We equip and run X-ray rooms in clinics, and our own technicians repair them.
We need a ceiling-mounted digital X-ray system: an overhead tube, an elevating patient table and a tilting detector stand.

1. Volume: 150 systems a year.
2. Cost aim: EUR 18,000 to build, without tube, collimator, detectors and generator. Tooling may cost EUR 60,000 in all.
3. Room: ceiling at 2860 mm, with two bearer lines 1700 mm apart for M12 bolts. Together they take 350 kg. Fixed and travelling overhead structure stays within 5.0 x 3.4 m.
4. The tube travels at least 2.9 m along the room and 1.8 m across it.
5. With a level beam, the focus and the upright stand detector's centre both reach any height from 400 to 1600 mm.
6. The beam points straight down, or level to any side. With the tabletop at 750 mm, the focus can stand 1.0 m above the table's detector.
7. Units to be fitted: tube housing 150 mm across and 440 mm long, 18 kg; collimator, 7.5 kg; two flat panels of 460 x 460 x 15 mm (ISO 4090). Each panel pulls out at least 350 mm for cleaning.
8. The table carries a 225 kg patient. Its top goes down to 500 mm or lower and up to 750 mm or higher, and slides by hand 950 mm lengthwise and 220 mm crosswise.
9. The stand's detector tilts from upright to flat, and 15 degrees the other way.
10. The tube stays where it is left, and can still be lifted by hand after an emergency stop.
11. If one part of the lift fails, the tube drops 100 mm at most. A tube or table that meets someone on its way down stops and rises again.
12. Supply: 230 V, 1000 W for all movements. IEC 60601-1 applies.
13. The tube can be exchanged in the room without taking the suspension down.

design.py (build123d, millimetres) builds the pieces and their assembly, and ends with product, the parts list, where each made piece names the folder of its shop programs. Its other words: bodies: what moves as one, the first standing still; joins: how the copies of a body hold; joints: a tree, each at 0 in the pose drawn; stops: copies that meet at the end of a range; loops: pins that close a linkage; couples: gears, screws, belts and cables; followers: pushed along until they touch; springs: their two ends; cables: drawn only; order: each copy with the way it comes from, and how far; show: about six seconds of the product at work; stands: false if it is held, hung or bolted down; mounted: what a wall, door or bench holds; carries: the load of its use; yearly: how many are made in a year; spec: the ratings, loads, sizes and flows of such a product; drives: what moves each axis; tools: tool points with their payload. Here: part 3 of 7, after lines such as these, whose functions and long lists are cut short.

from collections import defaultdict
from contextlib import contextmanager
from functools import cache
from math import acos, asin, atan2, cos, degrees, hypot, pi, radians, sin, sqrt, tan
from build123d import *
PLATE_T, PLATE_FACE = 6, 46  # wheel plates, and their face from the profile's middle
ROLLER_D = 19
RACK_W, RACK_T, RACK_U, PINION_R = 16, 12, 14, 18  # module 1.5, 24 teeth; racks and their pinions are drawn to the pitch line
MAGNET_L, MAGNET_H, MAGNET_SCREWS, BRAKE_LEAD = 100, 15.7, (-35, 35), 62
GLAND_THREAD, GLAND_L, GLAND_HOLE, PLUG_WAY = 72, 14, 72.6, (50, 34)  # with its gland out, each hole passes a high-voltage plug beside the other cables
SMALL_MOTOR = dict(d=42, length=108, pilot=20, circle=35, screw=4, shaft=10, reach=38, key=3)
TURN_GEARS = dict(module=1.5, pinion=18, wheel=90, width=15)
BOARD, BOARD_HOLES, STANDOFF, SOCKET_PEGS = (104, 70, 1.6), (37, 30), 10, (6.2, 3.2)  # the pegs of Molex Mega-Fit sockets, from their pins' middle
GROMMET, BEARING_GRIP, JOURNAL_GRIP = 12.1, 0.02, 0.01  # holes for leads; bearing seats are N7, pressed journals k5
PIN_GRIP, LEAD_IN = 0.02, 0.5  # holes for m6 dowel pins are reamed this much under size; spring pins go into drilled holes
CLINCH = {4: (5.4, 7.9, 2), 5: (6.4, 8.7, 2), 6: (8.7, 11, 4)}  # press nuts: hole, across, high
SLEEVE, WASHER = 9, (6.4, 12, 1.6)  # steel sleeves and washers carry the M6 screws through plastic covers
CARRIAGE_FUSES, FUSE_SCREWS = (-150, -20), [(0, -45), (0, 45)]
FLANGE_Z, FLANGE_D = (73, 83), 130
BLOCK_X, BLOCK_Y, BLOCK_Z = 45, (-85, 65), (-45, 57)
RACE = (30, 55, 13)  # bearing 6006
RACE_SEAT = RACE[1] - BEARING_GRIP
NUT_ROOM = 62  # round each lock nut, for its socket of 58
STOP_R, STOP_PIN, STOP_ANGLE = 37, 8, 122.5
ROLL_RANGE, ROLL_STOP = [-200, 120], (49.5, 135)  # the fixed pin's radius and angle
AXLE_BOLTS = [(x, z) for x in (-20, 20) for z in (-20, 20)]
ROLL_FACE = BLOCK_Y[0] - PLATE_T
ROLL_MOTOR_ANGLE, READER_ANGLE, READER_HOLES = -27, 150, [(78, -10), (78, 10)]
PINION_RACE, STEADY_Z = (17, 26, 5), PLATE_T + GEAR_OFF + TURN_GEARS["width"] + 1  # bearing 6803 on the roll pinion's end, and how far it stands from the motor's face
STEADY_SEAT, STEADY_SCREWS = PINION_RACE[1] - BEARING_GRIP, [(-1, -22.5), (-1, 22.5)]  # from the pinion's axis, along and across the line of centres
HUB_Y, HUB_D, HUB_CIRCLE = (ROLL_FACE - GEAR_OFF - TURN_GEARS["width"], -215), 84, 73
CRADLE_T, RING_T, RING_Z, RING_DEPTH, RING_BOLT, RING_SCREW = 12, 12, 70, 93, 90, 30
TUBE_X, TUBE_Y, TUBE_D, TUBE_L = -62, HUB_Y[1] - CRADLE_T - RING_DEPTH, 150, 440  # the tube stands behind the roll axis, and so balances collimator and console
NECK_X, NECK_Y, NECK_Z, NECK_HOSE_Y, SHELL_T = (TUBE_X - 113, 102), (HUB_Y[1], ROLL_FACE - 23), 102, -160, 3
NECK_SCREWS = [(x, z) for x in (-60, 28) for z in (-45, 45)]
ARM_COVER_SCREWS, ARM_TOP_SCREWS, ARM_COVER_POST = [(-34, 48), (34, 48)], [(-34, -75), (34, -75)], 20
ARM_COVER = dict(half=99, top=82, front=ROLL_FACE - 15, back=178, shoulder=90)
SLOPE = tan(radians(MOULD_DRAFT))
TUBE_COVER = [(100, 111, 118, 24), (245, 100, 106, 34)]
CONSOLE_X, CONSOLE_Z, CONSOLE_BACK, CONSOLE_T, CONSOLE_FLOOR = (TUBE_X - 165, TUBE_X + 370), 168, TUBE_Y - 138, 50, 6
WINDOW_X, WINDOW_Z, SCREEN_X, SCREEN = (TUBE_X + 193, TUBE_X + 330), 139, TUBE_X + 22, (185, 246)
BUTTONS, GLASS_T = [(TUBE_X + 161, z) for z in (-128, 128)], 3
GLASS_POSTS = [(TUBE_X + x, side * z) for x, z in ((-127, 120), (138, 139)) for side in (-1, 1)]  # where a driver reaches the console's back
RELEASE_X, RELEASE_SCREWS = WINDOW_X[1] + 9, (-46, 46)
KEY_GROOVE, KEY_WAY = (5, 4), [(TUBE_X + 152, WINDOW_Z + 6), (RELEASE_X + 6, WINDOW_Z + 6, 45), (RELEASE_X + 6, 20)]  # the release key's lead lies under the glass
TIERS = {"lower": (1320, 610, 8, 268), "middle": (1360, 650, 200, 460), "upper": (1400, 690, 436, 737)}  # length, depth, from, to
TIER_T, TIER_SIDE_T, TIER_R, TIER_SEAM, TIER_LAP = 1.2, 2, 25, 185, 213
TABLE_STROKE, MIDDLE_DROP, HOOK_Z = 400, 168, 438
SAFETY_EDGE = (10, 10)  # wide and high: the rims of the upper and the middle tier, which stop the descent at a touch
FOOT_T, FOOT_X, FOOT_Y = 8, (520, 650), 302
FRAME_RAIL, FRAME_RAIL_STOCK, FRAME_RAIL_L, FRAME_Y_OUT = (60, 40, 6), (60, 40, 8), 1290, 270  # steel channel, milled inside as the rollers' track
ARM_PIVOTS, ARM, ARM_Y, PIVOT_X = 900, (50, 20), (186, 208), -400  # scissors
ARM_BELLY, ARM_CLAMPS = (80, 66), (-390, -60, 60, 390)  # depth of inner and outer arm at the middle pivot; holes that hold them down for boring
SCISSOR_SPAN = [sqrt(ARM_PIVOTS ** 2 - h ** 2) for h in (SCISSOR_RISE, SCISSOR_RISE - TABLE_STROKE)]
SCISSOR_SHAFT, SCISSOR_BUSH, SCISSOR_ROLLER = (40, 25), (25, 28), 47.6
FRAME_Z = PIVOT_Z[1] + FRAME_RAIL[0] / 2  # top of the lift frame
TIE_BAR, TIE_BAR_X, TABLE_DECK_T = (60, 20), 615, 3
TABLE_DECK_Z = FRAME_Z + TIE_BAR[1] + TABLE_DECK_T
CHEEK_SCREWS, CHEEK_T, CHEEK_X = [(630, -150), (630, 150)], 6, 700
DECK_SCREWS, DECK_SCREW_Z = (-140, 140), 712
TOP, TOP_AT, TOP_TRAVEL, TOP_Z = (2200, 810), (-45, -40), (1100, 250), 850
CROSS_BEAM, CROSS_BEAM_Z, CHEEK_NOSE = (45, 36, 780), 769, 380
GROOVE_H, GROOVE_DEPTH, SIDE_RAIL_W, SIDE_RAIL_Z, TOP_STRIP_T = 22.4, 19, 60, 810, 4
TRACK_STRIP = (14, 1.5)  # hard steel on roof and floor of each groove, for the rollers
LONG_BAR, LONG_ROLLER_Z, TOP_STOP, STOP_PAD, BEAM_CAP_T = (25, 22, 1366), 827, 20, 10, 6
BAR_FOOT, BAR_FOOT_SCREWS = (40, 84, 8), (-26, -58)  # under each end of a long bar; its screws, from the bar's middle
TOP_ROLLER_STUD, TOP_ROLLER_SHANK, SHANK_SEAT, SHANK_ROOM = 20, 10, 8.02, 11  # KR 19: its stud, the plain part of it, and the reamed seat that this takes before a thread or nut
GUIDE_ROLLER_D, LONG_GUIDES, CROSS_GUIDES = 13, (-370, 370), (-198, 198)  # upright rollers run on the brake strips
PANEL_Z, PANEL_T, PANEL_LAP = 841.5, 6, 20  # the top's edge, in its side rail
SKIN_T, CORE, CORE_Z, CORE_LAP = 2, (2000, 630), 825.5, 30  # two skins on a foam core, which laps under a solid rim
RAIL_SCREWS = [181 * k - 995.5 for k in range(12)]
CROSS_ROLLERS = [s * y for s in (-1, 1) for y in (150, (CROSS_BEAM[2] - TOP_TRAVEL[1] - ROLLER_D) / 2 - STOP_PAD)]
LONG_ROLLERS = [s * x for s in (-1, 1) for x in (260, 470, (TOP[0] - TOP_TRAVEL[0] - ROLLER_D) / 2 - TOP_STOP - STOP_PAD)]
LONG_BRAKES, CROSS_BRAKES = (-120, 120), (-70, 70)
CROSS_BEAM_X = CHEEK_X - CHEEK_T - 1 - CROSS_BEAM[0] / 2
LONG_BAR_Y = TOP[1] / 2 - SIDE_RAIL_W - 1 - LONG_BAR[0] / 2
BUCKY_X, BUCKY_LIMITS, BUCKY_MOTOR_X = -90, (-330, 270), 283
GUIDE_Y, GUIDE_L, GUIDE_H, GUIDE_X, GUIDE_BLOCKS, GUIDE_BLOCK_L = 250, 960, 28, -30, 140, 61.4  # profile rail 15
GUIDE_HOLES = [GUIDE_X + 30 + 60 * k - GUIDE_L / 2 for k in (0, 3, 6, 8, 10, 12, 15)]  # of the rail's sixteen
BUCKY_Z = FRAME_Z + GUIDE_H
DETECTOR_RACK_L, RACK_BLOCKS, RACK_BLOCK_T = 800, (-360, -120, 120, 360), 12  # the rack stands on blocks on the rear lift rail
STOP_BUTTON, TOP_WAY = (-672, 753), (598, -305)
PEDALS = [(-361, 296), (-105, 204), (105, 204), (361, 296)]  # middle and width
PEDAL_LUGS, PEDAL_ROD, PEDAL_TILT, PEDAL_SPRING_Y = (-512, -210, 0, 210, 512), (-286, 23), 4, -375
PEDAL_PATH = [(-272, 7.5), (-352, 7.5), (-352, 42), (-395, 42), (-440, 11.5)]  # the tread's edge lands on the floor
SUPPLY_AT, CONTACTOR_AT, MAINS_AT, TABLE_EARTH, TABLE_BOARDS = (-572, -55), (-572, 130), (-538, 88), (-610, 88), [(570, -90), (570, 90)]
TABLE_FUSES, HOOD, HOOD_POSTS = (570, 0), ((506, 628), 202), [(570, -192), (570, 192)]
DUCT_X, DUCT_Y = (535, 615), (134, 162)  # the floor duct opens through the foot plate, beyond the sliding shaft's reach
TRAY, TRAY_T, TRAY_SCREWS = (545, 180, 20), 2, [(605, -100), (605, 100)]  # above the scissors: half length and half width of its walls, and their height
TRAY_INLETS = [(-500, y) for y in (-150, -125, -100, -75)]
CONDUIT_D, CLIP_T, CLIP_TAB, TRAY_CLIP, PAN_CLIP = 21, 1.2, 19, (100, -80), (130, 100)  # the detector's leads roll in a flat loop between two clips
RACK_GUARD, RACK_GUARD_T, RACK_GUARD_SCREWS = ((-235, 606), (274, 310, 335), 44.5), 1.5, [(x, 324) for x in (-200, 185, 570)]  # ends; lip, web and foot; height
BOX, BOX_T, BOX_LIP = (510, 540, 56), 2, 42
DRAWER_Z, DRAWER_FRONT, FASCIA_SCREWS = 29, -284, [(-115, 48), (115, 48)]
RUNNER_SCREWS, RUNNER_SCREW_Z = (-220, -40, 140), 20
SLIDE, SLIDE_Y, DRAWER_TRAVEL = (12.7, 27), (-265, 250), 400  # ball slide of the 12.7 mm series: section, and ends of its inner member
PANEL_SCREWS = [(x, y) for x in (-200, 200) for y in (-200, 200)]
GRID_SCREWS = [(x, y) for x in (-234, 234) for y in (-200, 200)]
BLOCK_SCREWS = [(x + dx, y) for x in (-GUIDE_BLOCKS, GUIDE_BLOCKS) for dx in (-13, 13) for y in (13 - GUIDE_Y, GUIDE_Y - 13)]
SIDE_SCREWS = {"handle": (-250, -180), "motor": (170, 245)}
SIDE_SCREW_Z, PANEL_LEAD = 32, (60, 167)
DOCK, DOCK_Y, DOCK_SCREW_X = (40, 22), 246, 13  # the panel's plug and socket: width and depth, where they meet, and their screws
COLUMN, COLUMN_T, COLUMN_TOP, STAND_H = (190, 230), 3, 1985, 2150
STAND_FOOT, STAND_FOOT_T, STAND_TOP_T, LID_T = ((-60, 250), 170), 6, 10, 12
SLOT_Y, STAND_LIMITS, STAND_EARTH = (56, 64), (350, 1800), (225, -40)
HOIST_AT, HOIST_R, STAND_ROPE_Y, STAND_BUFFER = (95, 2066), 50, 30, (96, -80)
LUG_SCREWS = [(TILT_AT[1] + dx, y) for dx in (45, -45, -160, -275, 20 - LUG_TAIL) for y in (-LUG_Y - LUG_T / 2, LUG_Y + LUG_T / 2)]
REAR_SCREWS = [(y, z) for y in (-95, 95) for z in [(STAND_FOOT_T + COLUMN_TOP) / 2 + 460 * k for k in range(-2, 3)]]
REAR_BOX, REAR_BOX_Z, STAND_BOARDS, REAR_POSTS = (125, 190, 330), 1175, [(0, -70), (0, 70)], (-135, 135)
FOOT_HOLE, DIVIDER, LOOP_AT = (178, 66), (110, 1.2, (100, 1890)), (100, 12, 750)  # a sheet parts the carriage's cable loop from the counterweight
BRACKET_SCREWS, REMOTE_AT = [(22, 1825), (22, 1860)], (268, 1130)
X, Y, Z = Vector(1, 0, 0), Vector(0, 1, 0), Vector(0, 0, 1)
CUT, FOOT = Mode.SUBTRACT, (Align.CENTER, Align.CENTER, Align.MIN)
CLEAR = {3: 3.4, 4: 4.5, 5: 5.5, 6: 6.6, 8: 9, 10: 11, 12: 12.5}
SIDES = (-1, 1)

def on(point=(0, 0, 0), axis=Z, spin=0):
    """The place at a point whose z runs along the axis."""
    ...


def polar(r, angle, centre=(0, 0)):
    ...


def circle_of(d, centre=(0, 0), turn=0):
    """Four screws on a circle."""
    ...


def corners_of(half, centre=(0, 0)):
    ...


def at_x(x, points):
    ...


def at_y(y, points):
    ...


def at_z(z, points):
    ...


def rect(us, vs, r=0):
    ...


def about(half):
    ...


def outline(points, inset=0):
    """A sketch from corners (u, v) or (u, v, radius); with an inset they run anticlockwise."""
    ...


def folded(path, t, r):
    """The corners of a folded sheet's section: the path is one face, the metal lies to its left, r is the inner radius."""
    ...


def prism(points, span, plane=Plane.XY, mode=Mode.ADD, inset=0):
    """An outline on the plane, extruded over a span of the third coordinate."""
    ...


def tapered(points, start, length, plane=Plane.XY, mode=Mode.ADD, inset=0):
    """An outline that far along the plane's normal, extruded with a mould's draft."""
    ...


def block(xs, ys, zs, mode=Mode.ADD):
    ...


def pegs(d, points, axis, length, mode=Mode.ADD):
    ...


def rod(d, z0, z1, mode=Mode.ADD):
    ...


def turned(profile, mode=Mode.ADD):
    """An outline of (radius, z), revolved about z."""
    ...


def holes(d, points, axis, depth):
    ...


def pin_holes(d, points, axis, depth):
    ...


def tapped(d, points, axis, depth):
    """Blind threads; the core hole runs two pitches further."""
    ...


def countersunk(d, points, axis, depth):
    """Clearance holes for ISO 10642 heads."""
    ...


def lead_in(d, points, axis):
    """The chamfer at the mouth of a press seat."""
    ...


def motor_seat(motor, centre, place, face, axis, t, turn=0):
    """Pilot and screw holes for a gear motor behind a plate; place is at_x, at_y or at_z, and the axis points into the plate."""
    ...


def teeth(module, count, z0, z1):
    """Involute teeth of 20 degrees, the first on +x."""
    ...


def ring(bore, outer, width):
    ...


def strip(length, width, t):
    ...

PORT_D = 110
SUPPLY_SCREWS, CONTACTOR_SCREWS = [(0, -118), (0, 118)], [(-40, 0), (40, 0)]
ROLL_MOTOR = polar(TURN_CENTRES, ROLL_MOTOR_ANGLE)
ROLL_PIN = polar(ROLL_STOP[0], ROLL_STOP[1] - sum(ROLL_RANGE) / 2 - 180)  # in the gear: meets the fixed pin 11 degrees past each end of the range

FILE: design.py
READER_AT = [polar(v, READER_ANGLE + 90, polar(u, READER_ANGLE)) for u, v in READER_HOLES]


def make_roll_plate():
    with BuildPart() as plate:
        prism([(-80, -63, 12), (94, -63, 10), (94, -10, 8), (45, 56, 10), (-80, 56, 10)], (0, PLATE_T), Plane.XZ)
        motor_seat(SMALL_MOTOR, ROLL_MOTOR, at_y, 0, Y, PLATE_T, ROLL_MOTOR_ANGLE)
        holes(6, at_y(0, [polar(v, ROLL_MOTOR_ANGLE + 90, polar(u, ROLL_MOTOR_ANGLE, ROLL_MOTOR)) for u, v in STEADY_SCREWS]), Y, PLATE_T)
        holes(CLEAR[8], at_y(0, AXLE_BOLTS), Y, PLATE_T)
        holes(STOP_PIN + 0.4, at_y(0, [polar(*ROLL_STOP)]), Y, PLATE_T)
        holes(4, at_y(0, READER_AT), Y, PLATE_T)
    return plate.part


def make_pinion_steady():
    """Bridges the roll pinion on two spacers; its bearing takes three quarters of the tooth force off the motor's shaft."""
    (u, v), r = STEADY_SCREWS[1], PINION_RACE[1] / 2 + 3
    half = [(r, 8, 10), (u + 7, v + 8, 6), (u - 7, v + 8, 6), (-r, 8, 10)]
    with BuildPart() as steady:
        prism(half + [(x, -y, k) for x, y, k in half[::-1]], (0, PLATE_T))
        rod(STEADY_SEAT, 0, PLATE_T, CUT)
        lead_in(STEADY_SEAT, [(0, 0, PLATE_T)], -Z)
        holes(CLEAR[6], at_z(0, STEADY_SCREWS), Z, PLATE_T)
    return steady.part


HUB_L = HUB_Y[0] - HUB_Y[1]
AXLE_SHOULDER = ROLL_FACE - HUB_Y[0]
FRONT_BEARING = HUB_L - 12 - RACE[2]  # along the hub


def make_roll_axle():
    """Its flange stands on z = 0; the lock nut, on an M30 x 1.5 thread, preloads both bearings."""
    r, end = RACE[0] / 2, AXLE_SHOULDER + HUB_L - 0.5
    with BuildPart() as axle:
        turned([(0, 0), (37, 0), (37, 10), (19, 10), (19, AXLE_SHOULDER), (r, AXLE_SHOULDER), (r, end - 1), (r - 1, end), (0, end)])
        holes(CLEAR[8], at_z(0, AXLE_BOLTS), Z, 10)
    return axle.part


def make_roll_hub():
    r, mouth = RACE_SEAT / 2, FRONT_BEARING + RACE[2]
    with BuildPart() as hub:
        turned([(r + LEAD_IN, 0), (HUB_D / 2, 0), (HUB_D / 2, HUB_L - 0.5), (HUB_D / 2 - 0.5, HUB_L), (NUT_ROOM / 2, HUB_L), (NUT_ROOM / 2, mouth), (r + LEAD_IN, mouth), (r, mouth - LEAD_IN),
                (r, FRONT_BEARING), (24, FRONT_BEARING), (24, RACE[2]), (r, RACE[2]), (r, LEAD_IN)])
        tapped(6, at_z(0, circle_of(HUB_CIRCLE)), Z, 14)
        tapped(6, at_z(HUB_L, circle_of(HUB_CIRCLE)), -Z, 16)
    return hub.part


def make_roll_gear():
    with BuildPart() as gear:
        teeth(TURN_GEARS["module"], TURN_GEARS["wheel"], 0, TURN_GEARS["width"])
        rod(50, 0, TURN_GEARS["width"], CUT)
        countersunk(6, at_z(0, circle_of(HUB_CIRCLE)), Z, TURN_GEARS["width"])
        pin_holes(STOP_PIN, at_z(0, [ROLL_PIN]), Z, TURN_GEARS["width"])
    return gear.part


RING_SCREWS = [(TUBE_X + i * RING_SCREW, j * RING_Z) for i in SIDES for j in SIDES]


def make_tube_cradle():
    with BuildPart() as cradle:
        prism(rect((TUBE_X - 47, 40), about(RING_Z + 14), 10), (-CRADLE_T, 0), Plane.XZ)
        holes(CLEAR[6], at_y(0, circle_of(HUB_CIRCLE)), -Y, CRADLE_T)
        countersunk(6, at_y(0, RING_SCREWS), -Y, CRADLE_T)
        holes(4, at_y(0, NECK_SCREWS), -Y, CRADLE_T)
    return cradle.part


RING_EAR = 20


def tube_ring(front):
    """Half a clamp ring; two draw shut across a gap of 1 mm. The high-voltage cables pass its sloping shoulder."""
    half = [(RING_BOLT + 8, 0.5), (RING_BOLT + 8, RING_EAR), (RING_BOLT - 8, RING_EAR, 2), (RING_BOLT - 8, 39, 10), (42, RING_DEPTH, 6)]
    with BuildPart() as part:
        prism(half + [(-p[0], *p[1:]) for p in half[::-1]], about(RING_T / 2))
        rod(TUBE_D, -RING_T, RING_T, CUT)
        holes(CLEAR[6] if front else 6, [(side * RING_BOLT, 0, 0) for side in SIDES], Y, RING_EAR)
        tapped(6, [(x, RING_DEPTH, 0) for x in (-RING_SCREW, 0, RING_SCREW)], -Y, 12)
    return part.part


def make_rear_tube_ring():
    return tube_ring(False)


def make_front_tube_ring():
    return tube_ring(True)


ARM_COVER_LOW = BLOCK_Z[0] - ARM_COVER_POST - SHELL_T  # at its screws


def arm_cover_body(wall=0):
    """Narrows toward its closed back."""
    half, top, front, back, shoulder = ARM_COVER.values()
    low = lambda y: ARM_COVER_LOW + (y - ARM_COVER_SCREWS[0][1] - 5) * SLOPE
    ahead = front - 10
    with BuildPart() as body:
        prism([(ahead, low(ahead)), (back, low(back)), (back, top - 20), (shoulder, top - (shoulder - ahead) * SLOPE), (ahead, top)], about(2 * half), Plane.YZ, inset=wall)
        prism([(-half, ahead), (half, ahead), (half - 300 * SLOPE, ahead + 300), (300 * SLOPE - half, ahead + 300)], about(2 * top), mode=Mode.INTERSECT, inset=wall)
        fillet([e for e in body.edges() if e.center().Y > 0 and not (abs(e.center().X) < 1 and e.center().Y < shoulder + 10)], 14 - wall)
        block(about(2 * half), (front, back), about(2 * top), Mode.INTERSECT)
    return body.part


def arm_cover_moulding():
    r = FLANGE_D / 2 + 2
    with BuildPart() as cover:
        add(arm_cover_body())
        add(arm_cover_body(SHELL_T), mode=CUT)
        prism([(-r - 2.5, ROLL_FACE - 30), (r + 2.5, ROLL_FACE - 30), (r, r, r - 2), (-r, r, r - 2)], (ARM_COVER["top"] - 10, ARM_COVER["top"]), mode=CUT)
    return cover.part


def make_arm_cover():
    """Slides on from behind, round the spindle's flange."""
    with BuildPart() as cover:
        add(arm_cover_moulding())
        holes(CLEAR[5], at_z(ARM_COVER_LOW - 1, ARM_COVER_SCREWS), Z, SHELL_T + 2)
    return cover.part


def make_arm_top():
    """Closes the arm cover's slot in front of the flange."""
    half = FLANGE_D / 2 + 1.5
    with BuildPart() as top:
        prism(rect(about(half), (ARM_COVER["front"], -20), 2), (0, SHELL_T))
        rod(FLANGE_D + 4, 0, SHELL_T, CUT)
        holes(CLEAR[5], at_z(0, ARM_TOP_SCREWS), Z, SHELL_T)
    return top.part


NECK_INLET = on((NECK_X[0] + (NECK_Y[1] - NECK_HOSE_Y) * SLOPE, NECK_HOSE_Y, 0), (-1, -SLOPE, 0))  # on the drafted wall


def neck_body(wall=0):
    front, back = NECK_Y
    with BuildPart() as body:
        tapered(rect(NECK_X, about(NECK_Z), 30), -back, back - front - wall, Plane.XZ, inset=wall)
        for side, x in zip(SIDES, NECK_X) if not wall else ():  # the seam of the tube covers runs on along the neck
            vee = lambda deep: outline([(x - side * deep, 0), (x + side * (3 - deep), -3), (x + side * (3 - deep), 3)])
            loft([Plane.XZ.offset(-back) * vee(COVER_SEAM), Plane.XZ.offset(-front) * vee(1 + (back - front) * SLOPE)], mode=CUT)
    return body.part


def make_neck_cover():
    """Turns with the tube; the hose enters its left side."""
    front = NECK_Y[0]
    with BuildPart() as neck:
        add(neck_body())
        add(neck_body(SHELL_T), mode=CUT)
        holes(GLAND_HOLE, [(NECK_X[0], NECK_HOSE_Y, 0)], X, SHELL_T + 2)
        holes(HUB_D + 2, [(0, front, 0)], Y, SHELL_T)
        prism(rect((NECK_X[0] + 10, TUBE_X - 52), about(62), 16), (front, front + SHELL_T), Plane.XZ, CUT)  # cable way
        holes(CLEAR[4], at_y(front, NECK_SCREWS), Y, SHELL_T)
    return neck.part


COVER_SEAM = 0.4


def tube_cover_body(wall=0):
    """From the seam up: a band, a small step, and a tapering end with round shoulders."""
    (band, half_x, half_y, r), (top, *end) = TUBE_COVER
    with BuildPart() as body:
        rows = [(band, half_x - 2, half_y - 2, r), (top, *end)]
        loft([Plane.XY.offset(z - wall) * outline(rect(about(a), about(b), c), wall) for z, a, b, c in rows])
        fillet(body.edges().group_by(Axis.Z)[-1], 30 - wall)
        tapered(rect(about(half_x), about(half_y), r), COVER_SEAM, band - wall - COVER_SEAM, inset=wall - (RING_Z + 6) * SLOPE)
    return body.part


def tube_cover_moulding():
    neck, high, slot = NECK_Y[0] - TUBE_Y - 0.5, NECK_Z + 0.5, RING_Z + 9
    with BuildPart() as cover:
        add(tube_cover_body())
        add(tube_cover_body(SHELL_T), mode=CUT)
        prism([(neck - 2, 0), (150, 0), (150, high), (neck, high)], about(150), Plane.YZ, CUT)
        holes(PORT_D + 4, [(0, 0, 0)], X, 150)
        for x in about(RING_SCREW):  # the console's spacers
            prism([(x - 10.5, 0), (x + 10.5, 0), (x + 9, slot, 4), (x - 9, slot, 4)], (-150, -RING_DEPTH), Plane.XZ, CUT)
    return cover.part


def make_upper_tube_cover():
    with BuildPart() as cover:
        add(tube_cover_moulding())
        holes(SLEEVE, [(0, -TUBE_COVER[0][2] - 1, RING_Z)], Y, SHELL_T + 2)
    return cover.part


def make_lower_tube_cover():
    with BuildPart() as cover:
        add(mirror(make_upper_tube_cover(), Plane.XY, mode=Mode.PRIVATE))
    return cover.part


CONSOLE_OUTLINE = [(CONSOLE_X[0], -CONSOLE_Z, 42), (CONSOLE_X[1], -CONSOLE_Z, 62), (CONSOLE_X[1], CONSOLE_Z, 62), (CONSOLE_X[0], CONSOLE_Z, 42)]
WINDOW = [(WINDOW_X[0], -WINDOW_Z, 14), (WINDOW_X[1], -WINDOW_Z, 34), (WINDOW_X[1], WINDOW_Z, 34), (WINDOW_X[0], WINDOW_Z, 14)]
CONSOLE_POCKET = rect((CONSOLE_X[0] + 24, WINDOW_X[0] - 12), about(CONSOLE_Z - 20), 22)
CONSOLE_CABLES, HANDLE_STEP = [(TUBE_X + RING_SCREW, 25), (TUBE_X + 160, 25)], 30


def make_console_frame():
    """Lies on its back at z = 0; the loop handle is thinner than the case."""
    with BuildPart() as frame:
        prism(CONSOLE_OUTLINE, (0, CONSOLE_T))
        fillet(frame.edges().group_by(Axis.Z)[-1], 6)
        block((WINDOW_X[0], 400), about(200), (0, HANDLE_STEP), CUT)
        prism(WINDOW, (0, CONSOLE_T), mode=CUT)
        prism(CONSOLE_POCKET, (CONSOLE_FLOOR, CONSOLE_T), mode=CUT)
        (x0, _), (x1, z1, r), (_, z0), (wide, deep) = *KEY_WAY, KEY_GROOVE
        prism(folded([(x0, z1 - wide / 2), (x1 - wide / 2, z1 - wide / 2), (x1 - wide / 2, z0)], wide, r - wide / 2), (CONSOLE_T - deep, CONSOLE_T), mode=CUT)
        holes(wide, at_z(CONSOLE_T, KEY_WAY[-1:]), -Z, deep)
        holes(CLEAR[6], at_z(0, RING_SCREWS), Z, CONSOLE_FLOOR)
        holes(16, at_z(0, CONSOLE_CABLES), Z, CONSOLE_FLOOR)
        holes(CLEAR[4], at_z(0, GLASS_POSTS), Z, CONSOLE_FLOOR)
        tapped(3, [(RELEASE_X, z, CONSOLE_T) for z in RELEASE_SCREWS], -Z, 8)
    return frame.part


def make_console_glass():
    (x0, x1), z = CONSOLE_X, CONSOLE_Z
    with BuildPart() as glass:
        prism([(x0 + 16, 10 - z, 32), (x1 - 6, 10 - z, 56), (x1 - 6, z - 10, 56), (x0 + 16, z - 10, 32)], (0, GLASS_T))
        prism(WINDOW, (0, GLASS_T), mode=CUT)
        prism(rect((SCREEN_X - SCREEN[0] / 2, SCREEN_X + SCREEN[0] / 2), about(SCREEN[1] / 2)), (0, GLASS_T), mode=CUT)
        holes(22.3, at_z(0, BUTTONS), Z, GLASS_T)
        holes(CLEAR[3], [(RELEASE_X, z, 0) for z in RELEASE_SCREWS], Z, GLASS_T)
        holes(CLEAR[4], at_z(0, KEY_WAY[-1:]), Z, GLASS_T)
    return glass.part


# ---- Detector box of table and stand

DOCK_PLUG_SCREWS, DOCK_SOCKET_SCREWS = ([(x, DOCK_Y + dy) for x in about(DOCK_SCREW_X)] for dy in (-6, DOCK[1] / 2))
DOCK_Z, SLIDE_LUG = 19, 10


def make_detector_pan():
    half, high = BOX[0] / 2, BOX[2]
    with BuildPart() as pan:
        prism(folded([(BOX_LIP - half, high), (-half, high), (-half, 0), (half, 0), (half, high), (half - BOX_LIP, high)], BOX_T, 2), about(BOX[1] / 2), Plane.XZ)
        holes(CLEAR[4], at_z(0, BLOCK_SCREWS), Z, BOX_T)
        holes(CLEAR[6], at_z(0, LUG_SCREWS), Z, BOX_T)
        holes(GROMMET, at_z(0, [PANEL_LEAD]), Z, BOX_T)  # the detector's cable
        holes(CLEAR[4], at_z(0, DOCK_SOCKET_SCREWS), Z, BOX_T)
        holes(CLINCH[4][0], at_z(0, [PAN_CLIP_SCREW]), Z, BOX_T)
        holes(CLINCH[4][0], at_z(high, GRID_SCREWS), -Z, BOX_T)
        for side in SIDES:
            holes(CLEAR[4], [(side * half, y, RUNNER_SCREW_Z) for y in RUNNER_SCREWS], -side * X, BOX_T)
        holes(CLINCH[4][0], [(half, y, SIDE_SCREW_Z + 12) for ys in SIDE_SCREWS.values() for y in ys], -X, BOX_T)
    return pan.part


def make_drawer_runner():
    """A ball slide's outer member, against the pan's side at x = 0; the ends of its groove stop the inner one. The balls are left out"""
    half, (front, back) = SLIDE[1] / 2, SLIDE_Y
    with BuildPart() as runner:
        prism([(0, -half, 1), (0, half, 1), (-10.5, half), (-10.5, 9), (-9, 9), (-9, 11), (-4, 11), (-4, -11), (-9, -11), (-9, -9), (-10.5, -9), (-10.5, -half)], (front, -front), Plane.XZ)
        block((-4, -2), (back - SLIDE_LUG - DRAWER_TRAVEL, back), (4, 8), CUT)
        holes(4, [(0, y, 0) for y in RUNNER_SCREWS], -X, 4)
    return runner.part


def make_drawer_slide():
    """The inner member, with the lug that runs between the stops."""
    with BuildPart() as slide:
        prism([(-4.1, -10.9), (-4.1, 10.9), (-8.9, 10.9), (-8.9, 8.9), (-SLIDE[0], 8.9), (-SLIDE[0], -8.9), (-8.9, -8.9), (-8.9, -10.9)], SLIDE_Y, Plane.XZ)
        block((-4.1, -2.2), (SLIDE_Y[1] - SLIDE_LUG, SLIDE_Y[1]), (4.2, 7.8))
        holes(4, [(-SLIDE[0], y, 0) for y in RUNNER_SCREWS], X, 7)
    return slide.part


def make_dock_socket():
    """On the pan's floor; the drawer's plug finds it by two guide pins."""
    with BuildPart() as dock:
        block(about(DOCK[0] / 2), (DOCK_Y, DOCK_Y + DOCK[1]), (BOX_T, DRAWER_Z - 3))
        holes(4.6, [(x, DOCK_Y, DOCK_Z) for x in about(DOCK_SCREW_X)], Y, 12)
        holes(4, at_z(BOX_T, DOCK_SOCKET_SCREWS), Z, 8)
    return dock.part


def make_dock_plug():
    with BuildPart() as dock:
        block(about(DOCK[0] / 2), (DOCK_Y - DOCK[1], DOCK_Y - 0.3), (DOCK_Z - 6, DRAWER_Z))
        pegs(4, [(x, DOCK_Y - 1, DOCK_Z) for x in about(DOCK_SCREW_X)], Y, 11)
        holes(4, at_z(DRAWER_Z, DOCK_PLUG_SCREWS), -Z, 7)
    return dock.part


DRAWER_HALF = BOX[0] / 2 - BOX_T - SLIDE[0]


def make_drawer():
    """A tray with two flanges for the slides, and one for its front."""
    top, low = DRAWER_Z + BOX_T, RUNNER_SCREW_Z - 9
    with BuildPart() as drawer:
        prism(folded([(DRAWER_HALF, low), (DRAWER_HALF, top), (-DRAWER_HALF, top), (-DRAWER_HALF, low)], BOX_T, 2), SLIDE_Y, Plane.XZ)
        prism(folded([(DRAWER_FRONT, BOX[2]), (DRAWER_FRONT, DRAWER_Z), (SLIDE_Y[0], DRAWER_Z)], BOX_T, 2), about(DRAWER_HALF - 8), Plane.YZ)
        holes(CLEAR[4], at_z(DRAWER_Z, PANEL_SCREWS + DOCK_PLUG_SCREWS), Z, BOX_T)
        prism(rect(about(120), about(120), 20), (DRAWER_Z, top), mode=CUT)
        holes(CLEAR[4], at_y(DRAWER_FRONT, FASCIA_SCREWS), Y, BOX_T)
        for side in SIDES:
            holes(CLEAR[4], [(side * DRAWER_HALF, y, RUNNER_SCREW_Z) for y in RUNNER_SCREWS], -side * X, BOX_T)
    return drawer.part


def make_grid_frame():
    with BuildPart() as frame:
        prism(rect(about(BOX[0] / 2 - 2), about(BOX[1] / 2), 4), (0, 1.5))
        prism(rect(about(220), about(220), 8), (0, 1.5), mode=CUT)
        holes(CLEAR[4], at_z(0, GRID_SCREWS), Z, 1.5)
    return frame.part


# ---- Table: base and lift

ANCHORS = [(575, -210), (575, 210)]
LOWER_SCREWS = [(636, -120), (636, 120)]


def make_foot_plate():
    """The one at +x; the other is turned round. M10 floor anchors."""
    turned_round = lambda centre, points: [(-centre[0] - x, -centre[1] - y) for x, y in points]
    with BuildPart() as foot:
        prism(rect(FOOT_X, about(FOOT_Y), 12), (0, FOOT_T))
        holes(CLEAR[10], at_z(0, ANCHORS), Z, FOOT_T)
        holes(5, at_z(0, LOWER_SCREWS), Z, FOOT_T)
        holes(16, at_z(0, turned_round(MAINS_AT, [(0, 0)])), Z, FOOT_T)  # gland M16 x 1.5
        holes(6, at_z(0, turned_round(TABLE_EARTH, [(0, 0)])), Z, FOOT_T)
        holes(4, at_z(0, turned_round(SUPPLY_AT, SUPPLY_SCREWS) + turned_round(CONTACTOR_AT, CONTACTOR_SCREWS)), Z, FOOT_T)
        holes(3, at_z(0, [p for c in TABLE_BOARDS for p in corners_of(BOARD_HOLES, c)]), Z, FOOT_T)
        holes(4, [(TABLE_FUSES[0] + x, TABLE_FUSES[1] + y, 0) for x, y in FUSE_SCREWS], Z, FOOT_T)
        holes(5, at_z(0, HOOD_POSTS), Z, FOOT_T)
        prism(rect(DUCT_X, DUCT_Y, 10), (0, FOOT_T), mode=CUT)
    return foot.part


def make_drip_hood():
    """Lies on its posts at z = 0, and sheds what is spilt past the electrics under it."""
    (x0, x1), half = HOOD
    with BuildPart() as hood:
        prism(folded([(x1, -14), (x1, 1.5), (x0, 1.5), (x0, -14)], 1.5, 2), about(half), Plane.XZ)
        holes(CLEAR[5], at_z(0, HOOD_POSTS), Z, 1.5)
    return hood.part


def channel(size, length):
    """Steel channel along x, its back on y = 0, open toward +y."""
    high, wide, t = size
    prism([(0, -high / 2), (wide, -high / 2), (wide, t - high / 2), (t, t - high / 2), (t, high / 2 - t), (wide, high / 2 - t), (wide, high / 2), (0, high / 2)], about(length / 2), Plane.YZ)


PIVOT_BOLTS = (PIVOT_X - 26, PIVOT_X + 26)
SLIDER_STOPS = (PIVOT_X + SCISSOR_SPAN[0] - SCISSOR_ROLLER / 2 - 3, PIVOT_X + SCISSOR_SPAN[1] + SCISSOR_ROLLER / 2 + 3)
BUCKY_STOP_Y = 14  # inside the guide rail
BUCKY_STOPS = [limit + side * (GUIDE_BLOCKS + GUIDE_BLOCK_L / 2 + 5) for side, limit in zip(SIDES, BUCKY_LIMITS)]


def make_base_rail():
    with BuildPart() as rail:
        channel(FRAME_RAIL, FRAME_RAIL_L)
        holes(CLEAR[8], [(x, 0, 0) for x in PIVOT_BOLTS], Y, FRAME_RAIL[2])
        holes(6, [(x, 0, 0) for x in SLIDER_STOPS], Y, FRAME_RAIL[2])
    return rail.part


def lift_rail(up):
    """The front one has its top at +z, the rear one is turned over about x."""
    with BuildPart() as rail:
        channel(FRAME_RAIL, FRAME_RAIL_L)
        holes(CLEAR[8], [(x, 0, 0) for x in PIVOT_BOLTS], Y, FRAME_RAIL[2])
        top = [(FRAME_Y_OUT - GUIDE_Y, up * FRAME_RAIL[0] / 2)]
        holes(4, [p for x in GUIDE_HOLES for p in at_x(x, top)], -up * Z, FRAME_RAIL[2])
        holes(6, [(x, top[0][0] + BUCKY_STOP_Y, top[0][1]) for x in BUCKY_STOPS], -up * Z, FRAME_RAIL[2])
    return rail.part


def make_front_lift_rail():
    return lift_rail(1)


def make_rear_lift_rail():
    return lift_rail(-1)


def make_tie_bar():
    wide, high = TIE_BAR
    with BuildPart() as bar:
        block(about(wide / 2), about(FRAME_Y_OUT + 10), (0, high))
        holes(8, [(x - TIE_BAR_X, y, 0) for x, y in CHEEK_SCREWS], Z, high)
        tapped(5, [(x - TIE_BAR_X, y, 0) for x, y in TRAY_SCREWS], Z, 10)
    return bar.part


TRAY_BOLTS = [(side * x, y) for side in SIDES for x, y in TRAY_SCREWS]
TRAY_CLIP_SCREW, PAN_CLIP_SCREW = (TRAY_CLIP[0], TRAY_CLIP[1] + CLIP_TAB), (PAN_CLIP[0], PAN_CLIP[1] - CLIP_TAB)


def make_cable_tray():
    """Hangs under the tie bars at z = 0, and parts the detector's leads from the scissors' shafts."""
    (length, half, high), t = TRAY, TRAY_T
    with BuildPart() as tray:
        prism(folded([(-half, high - t), (-half, -t), (half, -t), (half, high - t)], t, t), about(length), Plane.YZ)
        prism(rect(about(TRAY_SCREWS[0][0] + 15), about(half - 3 * t), 8), (-t, 0))
        holes(CLEAR[5], at_z(0, TRAY_BOLTS), -Z, t)
        holes(GROMMET, at_z(0, TRAY_INLETS), -Z, t)
        holes(CLINCH[4][0], at_z(0, [TRAY_CLIP_SCREW]), -Z, t)
    return tray.part


def make_conduit_clip():
    """Along x, on z = 0, with its tab toward +y."""
    r = CONDUIT_D / 2 + CLIP_T
    with BuildPart() as clip:
        pegs(2 * r, [(-6, 0, r)], X, 12)
        block(about(6), (0, CLIP_TAB + 6), (0, 2 * CLIP_T))
        holes(CONDUIT_D, [(-6, 0, r)], X, 12)
        holes(CLEAR[4], [(0, CLIP_TAB, 0)], Z, 2 * CLIP_T)
    return clip.part


def scissor_arm(fixed):
    """Deepest at the middle pivot. Two holes take bushes; in the third a set screw holds the shaft that joins the pair."""
    end, half, belly = ARM_PIVOTS / 2 + 25, ARM[0] / 2, ARM_BELLY[fixed] / 2
    upper = [(end, half, 20), (end - 50, half, 60), (50, belly, 60), (-50, belly, 60), (50 - end, half, 60), (-end, half, 20)]
    with BuildPart() as arm:
        prism(upper + [(-x, -y, r) for x, y, r in upper], (0, ARM[1]))
        for k in (-1, 0, 1):
            holes(SCISSOR_BUSH[k != fixed], [(k * ARM_PIVOTS / 2, 0, 0)], Z, ARM[1])
        holes(CLEAR[6], [(x, 0, 0) for x in ARM_CLAMPS], Z, ARM[1])
        holes(8, [(fixed * ARM_PIVOTS / 2, 0, ARM[1] / 2)], Y, ARM[0])
    return arm.part


def make_inner_arm():
    return scissor_arm(0)


def make_outer_arm():
    return scissor_arm(1)


SHAFT_END, SHAFT_SEAT, ROLLER_Y, PIVOT_SET = 263, SCISSOR_SHAFT[1] - 0.05, ARM_Y[1] + ARM[1] + 0.2, 9
PIVOT_W = FRAME_Y_OUT - FRAME_RAIL[2] - ROLLER_Y
ROLLER_W = PIVOT_W - 0.6  # end play between the milled webs, which are welded in a jig

def make_scissor_shaft():
    big, small, shoulder = SCISSOR_SHAFT[0] / 2, SHAFT_SEAT / 2, ARM_Y[0] - 0.1
    half = [(big, shoulder - 1), (big - 1, shoulder), (small, shoulder), (small, SHAFT_END - 1), (small - 1, SHAFT_END), (0, SHAFT_END)]
    with BuildPart() as shaft:
        turned([(r, -z) for r, z in half[::-1]] + half)
    return shaft.part


def make_scissor_roller():
    r, bore = SCISSOR_ROLLER / 2, SCISSOR_SHAFT[1] / 2
    with BuildPart() as roller:
        turned([(bore + 0.5, 0), (r - 1, 0), (r, 1), (r, ROLLER_W - 1), (r - 1, ROLLER_W), (bore, ROLLER_W), (bore, 0.5)])
    return roller.part


def make_pivot_block():
    """Fills the channel, against its back."""
    with BuildPart() as part:
        block(about(37.5), about(22.5), (0, PIVOT_W))
        rod(SCISSOR_SHAFT[1], 0, 40, CUT)
        holes(6, [(0, 0, PIVOT_SET)], Y, 25)
        tapped(8, [(x - PIVOT_X, 0, PIVOT_W) for x in PIVOT_BOLTS], -Z, 16)
    return part.part


def tier_side_x(tier):
    """Outer face of a tier's side panels."""
    return TIERS[tier][0] / 2 - TIER_T


def make_table_deck():
    half, depth = tier_side_x("upper") - TIER_SIDE_T, TIERS["upper"][1] / 2 - TIER_T - 0.5
    t, bend = TABLE_DECK_T, half - 2 * TABLE_DECK_T
    with BuildPart() as deck:
        prism(folded([(half, -38), (half, 0), (-half, 0), (-half, -38)], t, t), about(TIER_SEAM - 10), Plane.XZ)
        prism(rect(about(bend), about(depth), TIER_R), (-t, 0))
        prism(rect(about(TIE_BAR_X - 32), (-FRAME_Y_OUT - 6, DETECTOR_RACK_AT[1] + RACK_W / 2 + 3), 10), (-t, 0), mode=CUT)
        holes(CLEAR[8], [(side * x, y, 0) for side in SIDES for x, y in CHEEK_SCREWS], -Z, t)
        for side in SIDES:
            holes(CLINCH[5][0], [(side * half, y, DECK_SCREW_Z - TABLE_DECK_Z) for y in DECK_SCREWS], -side * X, t)
        holes(CLINCH[4][0], at_z(0, STOP_PLATE_SCREWS + RACK_GUARD_SCREWS), -Z, t)
        holes(GROMMET, [(side * TOP_WAY[0], TOP_WAY[1], 0) for side in SIDES], -Z, t)  # leads of stop button and brakes
    return deck.part


# ---- Table: shrouds and pedals

def tier_screws(tier):
    """Where the side panel laps behind the front and rear panels."""
    _, _, low, high = TIERS[tier]
    return [(side * (TIER_SEAM + 13), z) for side in SIDES for z in (low + (16 if tier == "upper" else 24), min(high - 60, low + 250))]


SKIRT_SCREWS = [(-555, 34), (555, 34)]


def tier_panel(tier, notch=False):
    """The front panel, which turns both corners; a notch at the floor passes the pedals."""
    length, depth, low, high = TIERS[tier]
    x, y = length / 2, -depth / 2
    with BuildPart() as panel:
        prism(folded([(-x, -TIER_SEAM), (-x, y), (x, y), (x, -TIER_SEAM)], TIER_T, TIER_R - TIER_T), (low, high))
        for side in SIDES:
            holes(CLEAR[4], at_x(side * x, [p for p in tier_screws(tier) if p[0] < 0]), -side * X, TIER_T)
        if notch:
            block(about(PEDAL_LUGS[-1] + 10), (y, y + 5), (low, 22), CUT)
            holes(CLEAR[4], at_y(y, SKIRT_SCREWS), Y, TIER_T)
    return panel.part


def make_lower_front_panel():
    return tier_panel("lower", notch=True)


def make_lower_rear_panel():
    return tier_panel("lower")


def make_middle_panel():
    return tier_panel("middle")


def make_upper_panel():
    return tier_panel("upper")


def make_lower_side_panel():
    """Its foot is screwed to the base; the middle tier lands on its upper edge."""
    x, (_, _, low, high) = tier_side_x("lower"), TIERS["lower"]
    with BuildPart() as panel:
        prism(folded([(x - 32, low), (x, low), (x, high)], TIER_SIDE_T, 2), about(TIER_LAP), Plane.XZ)
        holes(CLEAR[5], at_z(low, LOWER_SCREWS), Z, TIER_SIDE_T)
        holes(CLINCH[4][0], at_x(x, tier_screws("lower")), -X, TIER_SIDE_T)
    return panel.part


def make_middle_side_panel():
    x = tier_side_x("middle")
    with BuildPart() as panel:
        prism(folded([(x - 12, TIERS["middle"][2]), (x, TIERS["middle"][2]), (x, HOOK_Z), (x - 24, HOOK_Z)], TIER_SIDE_T, 2), about(TIER_LAP), Plane.XZ)
        holes(CLINCH[4][0], at_x(x, tier_screws("middle")), -X, TIER_SIDE_T)
    return panel.part


def make_tier_hanger():
    """Spot-welded on the middle tier; rests on the upper tier's lip"""
    x = tier_side_x("upper") - 4.5
    with BuildPart() as hanger:
        prism(folded([(tier_side_x("middle") - 23, 0), (x, 0), (x, 20)], TIER_SIDE_T, 2), about(120), Plane.XZ)
    return hanger.part


def make_upper_side_panel():
    x, (_, _, low, high) = tier_side_x("upper"), TIERS["upper"]
    with BuildPart() as panel:
        prism(folded([(x - 15, low), (x, low), (x, high)], TIER_SIDE_T, 2), about(TIER_LAP), Plane.XZ)
        holes(CLINCH[4][0], at_x(x, tier_screws("upper")), -X, TIER_SIDE_T)
        holes(CLEAR[5], [(x, y, DECK_SCREW_Z) for y in DECK_SCREWS], -X, TIER_SIDE_T)
    return panel.part


def safety_edge(tier):
    """Half of a tier's rim: under the side panels' lips, with a leg behind the long panel."""
    (length, depth, low, _), (wide, high) = TIERS[tier], SAFETY_EDGE
    x, y = length / 2, -depth / 2
    with BuildPart() as edge:
        prism(folded([(-x, -0.5), (-x, y), (x, y), (x, -0.5)], wide, TIER_R - wide), (low - high, low))
        block(about(x - TIER_R), (y + TIER_T, y + TIER_T + 2), (low, low + 12))
    return edge.part


def make_safety_edge():
    return safety_edge("upper")


def make_middle_safety_edge():
    return safety_edge("middle")


def make_skirt_block():
    """Welded on the foot plate; takes a screw of the front panel"""
    with BuildPart() as part:
        prism(rect(about(12), (FOOT_T, 46)), (0, 10), Plane.XZ)
        holes(4, [(0, 0, SKIRT_SCREWS[0][1])], Y, 10)
    return part.part


PEDAL_PLATE_T, PEDAL_T, PEDAL_BORES = 3, 2, (8.1, 8.3)


def pedal(width):
    """A lever under the shrouds, a riser and a sloping tread; its ears turn on the rod and rest against the base."""
    (back, low), (rod_y, rod_z) = PEDAL_PATH[0], PEDAL_ROD
    ear_y = (-302, back - 2)
    with BuildPart() as part:
        prism(folded(PEDAL_PATH[::-1], PEDAL_T, 2), about(width / 2), Plane.YZ)
        for side in SIDES:
            block((side * (width / 2 - 4), side * width), (ear_y[0] - 3, back), (0, 20), CUT)
        block(about(width), (ear_y[1], back), (0, 20), CUT)
        prism(folded([(-width / 2, 20), (-width / 2, low), (width / 2, low), (width / 2, 20)], PEDAL_T, 2), ear_y, Plane.XZ)
        for side in SIDES:
            prism([(ear_y[0], 20), (ear_y[1], 20), (-FRAME_Y_OUT, 33), (-FRAME_Y_OUT, 37), (ear_y[0], 37, 6)], (side * width / 2, side * (width / 2 - PEDAL_T)), Plane.YZ)
        holes(PEDAL_BORES[1], [(-width / 2, rod_y, rod_z)], X, width)
    return part.part


def make_wide_pedal():
    return pedal(PEDALS[0][1])


def make_narrow_pedal():
    return pedal(PEDALS[1][1])


def make_pedal_lug():
    with BuildPart() as lug:
        prism([(-301, PEDAL_PLATE_T), (-FRAME_Y_OUT, PEDAL_PLATE_T), (-FRAME_Y_OUT, 45), (-301, 36, 5)], about(2.5), Plane.YZ)
        holes(PEDAL_BORES[0], [(-2.5, *PEDAL_ROD)], X, 5)
        holes(3, [(0, *PEDAL_ROD)], -Y, 20)
    return lug.part


def make_pedal_rod():
    with BuildPart() as part:
        rod(8, -PEDAL_LUGS[-1] - 6, PEDAL_LUGS[-1] + 6)
    return part.part


PEDAL_SWITCH_X = 40


def make_pedal_plate():
    """On the floor under the pedals"""
    with BuildPart() as plate:
        prism([(-496, -262), (-496, -298), (-515, -298), (-515, -392, 6), (515, -392, 6), (515, -298), (496, -298), (496, -262)], (0, PEDAL_PLATE_T))
        for x, _ in PEDALS:  # the switches' leads lie in slots
            block((x + PEDAL_SWITCH_X - 3, x + PEDAL_SWITCH_X + 3), (PEDAL_SPRING_Y, -250), (0, PEDAL_PLATE_T), CUT)
        pin_holes(8, [(x, PEDAL_SPRING_Y, 0) for x, _ in PEDALS], Z, PEDAL_PLATE_T)
        holes(3, [(x + PEDAL_SWITCH_X + 21, PEDAL_SPRING_Y, 0) for x, _ in PEDALS], Z, PEDAL_PLATE_T)
    return plate.part


PEDAL_SPRING = dict(wire=1.4, outer=12, active_coils=10, free_length=48)
PEDAL_SPRING_L = PEDAL_PATH[2][1] - PEDAL_PLATE_T


def make_pedal_spring():
    return ring(PEDAL_SPRING["outer"] - 2 * PEDAL_SPRING["wire"], PEDAL_SPRING["outer"], PEDAL_SPRING_L)


# ---- Table: floating top and detector drive

CROSS_ROLLER_Z = CROSS_BEAM_Z + CROSS_BEAM[1] / 2
BAR_FOOT_Z, BAR_FOOT_X = CROSS_BEAM_Z + CROSS_BEAM[1], CROSS_BEAM_X - 8
CHEEK_WAYS = [(0, z) for z in (CROSS_ROLLER_Z - TABLE_DECK_Z, 25)]
STOP_PLATE_SCREWS = [(-642, -322), (-624, -322)]


def make_end_cheek():
    """Stands on the deck at z = 0 and carries the rollers of a cross beam; its round noses reach past the shroud."""
    axis, top, fold = CROSS_ROLLER_Z - TABLE_DECK_Z, BAR_FOOT_Z - TABLE_DECK_Z, 290
    with BuildPart() as cheek:
        prism(folded([(TIE_BAR_X - 5, 0), (CHEEK_X, 0), (CHEEK_X, top)], CHEEK_T, CHEEK_T), about(fold), Plane.XZ)
        for side in SIDES:
            nose = [(fold, 18), (fold + 6, 18), (fold + 6, 1), (CHEEK_NOSE, 1, 15), (CHEEK_NOSE, top, 3), (fold, top)]
            prism([(side * p[0], *p[1:]) for p in nose[::side]], (CHEEK_X - CHEEK_T, CHEEK_X), Plane.YZ)
        holes(CLEAR[8], at_z(0, CHEEK_SCREWS), Z, CHEEK_T)
        holes(SHANK_SEAT, [(CHEEK_X, y, axis) for y in CROSS_ROLLERS], -X, CHEEK_T)
        countersunk(4, [(CHEEK_X, y + dy, axis) for y in CROSS_BRAKES for dy in MAGNET_SCREWS], -X, CHEEK_T)
        holes(GROMMET, at_x(CHEEK_X, CHEEK_WAYS), -X, CHEEK_T)  # the brakes' lead
    return cheek.part


GUIDE_ROLLER_U, GUIDE_LUG_Z = 1 + GROOVE_DEPTH - TOP_STRIP_T - 0.1 - GUIDE_ROLLER_D / 2, -2.5


def make_guide_lug():
    """Welded to a long bar or a cheek at y = 0; it reaches into the groove with an upright roller"""
    with BuildPart() as lug:
        prism([(-12, 0), (12, 0), (12, GUIDE_ROLLER_U + 5.5, 3), (-12, GUIDE_ROLLER_U + 5.5, 3)], (-PLATE_T, 0))
        holes(5, [(0, GUIDE_ROLLER_U, 0)], -Z, PLATE_T)
    return lug.part


def make_stop_plate():
    front = -TIERS["upper"][1] / 2
    with BuildPart() as plate:
        prism(folded([(front, 30), (front, 0), (-312, 0)], 2, 2), (-687, -615), Plane.YZ)
        holes(16.2, [(STOP_BUTTON[0], front, STOP_BUTTON[1] - TABLE_DECK_Z)], Y, 2)
        holes(CLEAR[4], at_z(0, STOP_PLATE_SCREWS), Z, 2)
    return plate.part


CAP_SCREW_X = -8


def make_cross_beam():
    """Along y; its groove looks toward +x."""
    wide, high, length = CROSS_BEAM
    roof = high / 2 + ROLLER_D / 2 + TRACK_STRIP[1]
    with BuildPart() as beam:
        prism([(-wide / 2, 0, 1), (wide / 2, 0, 1), (wide / 2, roof - GROOVE_H), (wide / 2 - GROOVE_DEPTH, roof - GROOVE_H), (wide / 2 - GROOVE_DEPTH, roof), (wide / 2, roof), (wide / 2, high, 1), (-wide / 2, high, 1)], about(length / 2), Plane.XZ)
        for side in SIDES:
            tapped(8, [(BAR_FOOT_X - CROSS_BEAM_X, side * (LONG_BAR_Y + y), high) for y in BAR_FOOT_SCREWS], -Z, 14)
            tapped(8, [(CAP_SCREW_X, side * length / 2, high / 2)], -side * Y, 16)
    return beam.part


def make_cross_beam_cap():
    with BuildPart() as cap:
        prism(rect(about(CROSS_BEAM[0] / 2), about(CROSS_BEAM[1] / 2), 2), (0, BEAM_CAP_T))
        holes(CLEAR[8], [(CAP_SCREW_X, 0, 0)], Z, BEAM_CAP_T)
    return cap.part


def make_cross_brake_strip():
    return strip(CROSS_BEAM[2] - 20, 18, TOP_STRIP_T)


def make_cross_track():
    return strip(CROSS_BEAM[2], *TRACK_STRIP)


def make_long_track():
    return strip(TOP[0], *TRACK_STRIP)


def make_long_bar():
    """Its rollers and brakes stand on the face toward +y."""
    wide, high, length = LONG_BAR
    z = LONG_ROLLER_Z - BAR_FOOT_Z - BAR_FOOT[2]
    with BuildPart() as bar:
        block(about(length / 2), about(wide / 2), (0, high))
        holes(8, [(x, wide / 2, z) for x in LONG_ROLLERS], -Y, wide)
        holes(SHANK_SEAT, [(x, wide / 2, z) for x in LONG_ROLLERS], -Y, SHANK_ROOM)
        holes(CLEAR[4], [(x + dx, wide / 2, z) for x in LONG_BRAKES for dx in (0, *MAGNET_SCREWS)], -Y, wide)  # each brake's lead and screws
    return bar.part


def make_bar_foot():
    """Welded under a long bar's end; its two screws keep the frame square."""
    wide, length, t = BAR_FOOT
    with BuildPart() as foot:
        prism(rect(about(wide / 2), (LONG_BAR[0] / 2 - length, LONG_BAR[0] / 2), 3), (0, t))
        holes(CLEAR[8], [(0, y, 0) for y in BAR_FOOT_SCREWS], Z, t)
    return foot.part


TOP_STOP_X, SCREW_SEAT = (TOP[0] - TOP_STOP) / 2, SIDE_RAIL_W - 4.5


def make_side_rail():
    """From its inner face outward: the rollers' groove, the panel's slot above it, and the accessory groove outside."""
    roof, w = LONG_ROLLER_Z + ROLLER_D / 2 + TRACK_STRIP[1], SIDE_RAIL_W
    section = [(0, SIDE_RAIL_Z), (w, SIDE_RAIL_Z, 2), (w, 821), (SCREW_SEAT, 821), (SCREW_SEAT, 833), (w, 833), (w, 838), (w - 3, 838), (w - 3, 841), (w, 841), (w, TOP_Z, 4), (0, TOP_Z, 1),
               (0, PANEL_Z + PANEL_T + 0.1), (PANEL_LAP, PANEL_Z + PANEL_T + 0.1), (PANEL_LAP, PANEL_Z), (0, PANEL_Z), (0, roof), (GROOVE_DEPTH, roof), (GROOVE_DEPTH, roof - GROOVE_H), (0, roof - GROOVE_H)]
    with BuildPart() as rail:
        prism([(p[0], p[1] - LONG_ROLLER_Z, *p[2:]) for p in section], about(TOP[0] / 2), Plane.YZ)
        prism(rect((PANEL_LAP + 4, SCREW_SEAT - 4.5), (SIDE_RAIL_Z + 7 - LONG_ROLLER_Z, TOP_Z - 8 - LONG_ROLLER_Z), 3), about(TOP[0] / 2), Plane.YZ, CUT)
        holes(CLEAR[4], [(x, SCREW_SEAT, 0) for x in RAIL_SCREWS], -Y, SCREW_SEAT - GROOVE_DEPTH)
        holes(CLEAR[6], [(x, SCREW_SEAT, 0) for x in about(TOP_STOP_X)], -Y, SCREW_SEAT - GROOVE_DEPTH)
    return rail.part


def make_long_brake_strip():
    with BuildPart() as part:
        add(strip(TOP[0] - 2 * TOP_STOP - 2, 18, TOP_STRIP_T))
        holes(4, [(x, 0, 0) for x in RAIL_SCREWS], Z, TOP_STRIP_T)
    return part.part


def make_top_stop():
    with BuildPart() as stop:
        Box(TOP_STOP, 18, 18, align=FOOT)
        rod(6, 0, 18, CUT)
    return stop.part


TOP_HALF = TOP[1] / 2 - SIDE_RAIL_W + PANEL_LAP
RIM_INSIDE = [size / 2 - CORE_LAP for size in CORE]


def make_top_panel():
    """The upper skin; with core and under skin it absorbs like 0.9 mm of aluminium."""
    return strip(TOP[0], 2 * TOP_HALF, SKIN_T)


def make_top_tongue():
    return strip(TOP[0], TOP_HALF - RIM_INSIDE[1], PANEL_T - SKIN_T)


def make_top_end():
    return strip(TOP[0] / 2 - RIM_INSIDE[0], 2 * RIM_INSIDE[1], PANEL_T - SKIN_T)


def make_top_core():
    with BuildPart() as core:
        Box(*CORE, PANEL_Z - CORE_Z, align=FOOT)
        block(*map(about, RIM_INSIDE), (0, PANEL_Z + PANEL_T - SKIN_T - CORE_Z))
    return core.part


def make_under_skin():
    return strip(*CORE, SKIN_T)


FASCIA, FASCIA_Z = [(-256, -338, 4), (256, -338, 4), (256, DRAWER_FRONT), (-256, DRAWER_FRONT)], (6, 14, 36, 62)  # underside, floor of the pull, its lip, top
FINGER_PULL, FINGER_SLOT = rect(about(250), (-332, DRAWER_FRONT - 12), 8), 230
FINGER_LIP_Y = (FASCIA[0][1] + FINGER_PULL[0][1]) / 2


def make_table_fascia():
    """The drawer's front, which reaches out to the shroud's face; the fingers go in over its lip, 32 under the tabletop, and hook behind it."""
    low, floor, lip, top = FASCIA_Z
    with BuildPart() as fascia:
        prism(FASCIA, (low, top))
        prism(FINGER_PULL, (floor, top), mode=CUT)
        with BuildSketch(Plane.XY.offset(lip)), Locations((0, FINGER_LIP_Y)):
            SlotCenterToCenter(2 * FINGER_SLOT, 14)
        extrude(amount=top - lip, mode=CUT)
        holes(4, at_y(DRAWER_FRONT, FASCIA_SCREWS), -Y, 12)
    return fascia.part


GRIP = (300, 340, -415)


def make_detector_handle():
    """Against the pan's side: a block, and a grip that reaches out under the top."""
    half, (x0, x1, tip) = BOX[0] / 2, GRIP
    with BuildPart() as handle:
        prism([(half + 3, -325, 3), (x0, -325, 3), (x0, tip, 3), (x1, tip, 3), (x1, -262, 3), (half + 8, -262, 3), (half + 8, -168, 2), (half, -168), (half, -268), (half + 3, -268)], (SIDE_SCREW_Z - 6, SIDE_SCREW_Z + 20))
        holes(CLEAR[4], [(half, y, SIDE_SCREW_Z + 12) for y in SIDE_SCREWS["handle"]], X, 8)
        block((x0 + 8.8, x1 - 8.8), (tip, tip + 14), (SIDE_SCREW_Z + 0.3, SIDE_SCREW_Z + 13.7), CUT)
        holes(6, [((x0 + x1) / 2, tip, SIDE_SCREW_Z + 7)], Y, -262 - tip)
    return handle.part


BUCKY_MOTOR_Y, BUCKY_MOTOR_Z = 266, 17
DETECTOR_RACK_AT = (BUCKY_MOTOR_X + sum(BUCKY_LIMITS) / 2 - 78, BUCKY_MOTOR_Y + SMALL_MOTOR["reach"] - RACK_W / 2, BUCKY_Z + BUCKY_MOTOR_Z - PINION_R - RACK_T)


def make_rack_block():
    """Welded to the rear lift rail, so that rack and guide rails stand on one frame."""
    _, y, top = DETECTOR_RACK_AT
    with BuildPart() as part:
        prism([(FRAME_Y_OUT, FRAME_Z - 30), (y - 12, FRAME_Z - 30, 4), (y - 12, FRAME_Z, 3), (y + RACK_W / 2, FRAME_Z), (y + RACK_W / 2, top), (FRAME_Y_OUT, top)], about(RACK_BLOCK_T / 2), Plane.YZ)
        holes(CLEAR[4], [(0, y, top)], -Z, top - FRAME_Z)
    return part.part


def make_rack_guard():
    """On the deck at z = 0: covers the rack and the pinion's whole path from above, from behind and at the end; the motor's bracket closes the front of the mesh."""
    ((x0, x1), (lip, web, foot), high), t = RACK_GUARD, RACK_GUARD_T
    with BuildPart() as guard:
        prism(folded([(lip, high), (web, high), (web, 0), (foot, 0)], t, 2), (x0, x1 - 5), Plane.YZ)
        prism(folded([(x1 - 5, web), (x1, web), (x1, lip)], t, 2), (5, high - 3))
        holes(CLEAR[4], at_z(0, RACK_GUARD_SCREWS), Z, t)
    return guard.part


def make_detector_motor_bracket():
    half = BOX[0] / 2
    with BuildPart() as bracket:
        prism(folded([(half + 54, BUCKY_MOTOR_Y + 4), (half, BUCKY_MOTOR_Y + 4), (half, 158)], 4, 4), (BUCKY_MOTOR_Z - 20, 54))
        motor_seat(SMALL_MOTOR, (BUCKY_MOTOR_X + 2, BUCKY_MOTOR_Z), at_y, BUCKY_MOTOR_Y + 4, -Y, 4)
        holes(CLEAR[4], [(half, y, SIDE_SCREW_Z + 12) for y in SIDE_SCREWS["motor"]], X, 4)
    return bracket.part


# ---- Stand: column

COLUMN_L = COLUMN_TOP - STAND_FOOT_T
WEB_Y = COLUMN[1] / 2 - COLUMN_T  # inner face of the column's sides
WEIGHT_GUIDE = (18, 20)
BACK_NUTS = [(0, REAR_BOX_Z + z) for z in REAR_POSTS] + BRACKET_SCREWS
STRIP_SCREWS, CAP_SCREW_AT = [(-38, 22), (38, 22)], (95, COLUMN_TOP + STAND_TOP_T / 2)


def make_stand_foot():
    """M10 floor anchors."""
    (x0, x1), half = STAND_FOOT
    with BuildPart() as foot:
        prism(rect((x0, x1), about(half), 4), (0, STAND_FOOT_T))
        holes(CLEAR[10], at_z(0, corners_of(((x1 - x0) / 2 - 24, half - 24), ((x0 + x1) / 2, 0))), Z, STAND_FOOT_T)
        holes(6, at_z(0, [STAND_BUFFER, STAND_EARTH]), Z, STAND_FOOT_T)
        holes(16, at_z(0, [FOOT_HOLE]), Z, STAND_FOOT_T)  # the detector's cable, from the floor duct
    return foot.part


def make_column_side():
    """The one at +y, from its middle height; the other is turned over."""
    depth, half = COLUMN[0], COLUMN[1] / 2
    middle = STAND_FOOT_T + COLUMN_L / 2
    with BuildPart() as side:
        prism(folded([(depth, 75), (depth, half), (0, half), (0, SLOT_Y[1])], COLUMN_T, 4), about(COLUMN_L / 2))
        holes(CLINCH[5][0], [(depth, y, z - middle) for y, z in REAR_SCREWS if y > 0], -X, COLUMN_T)
    return side.part
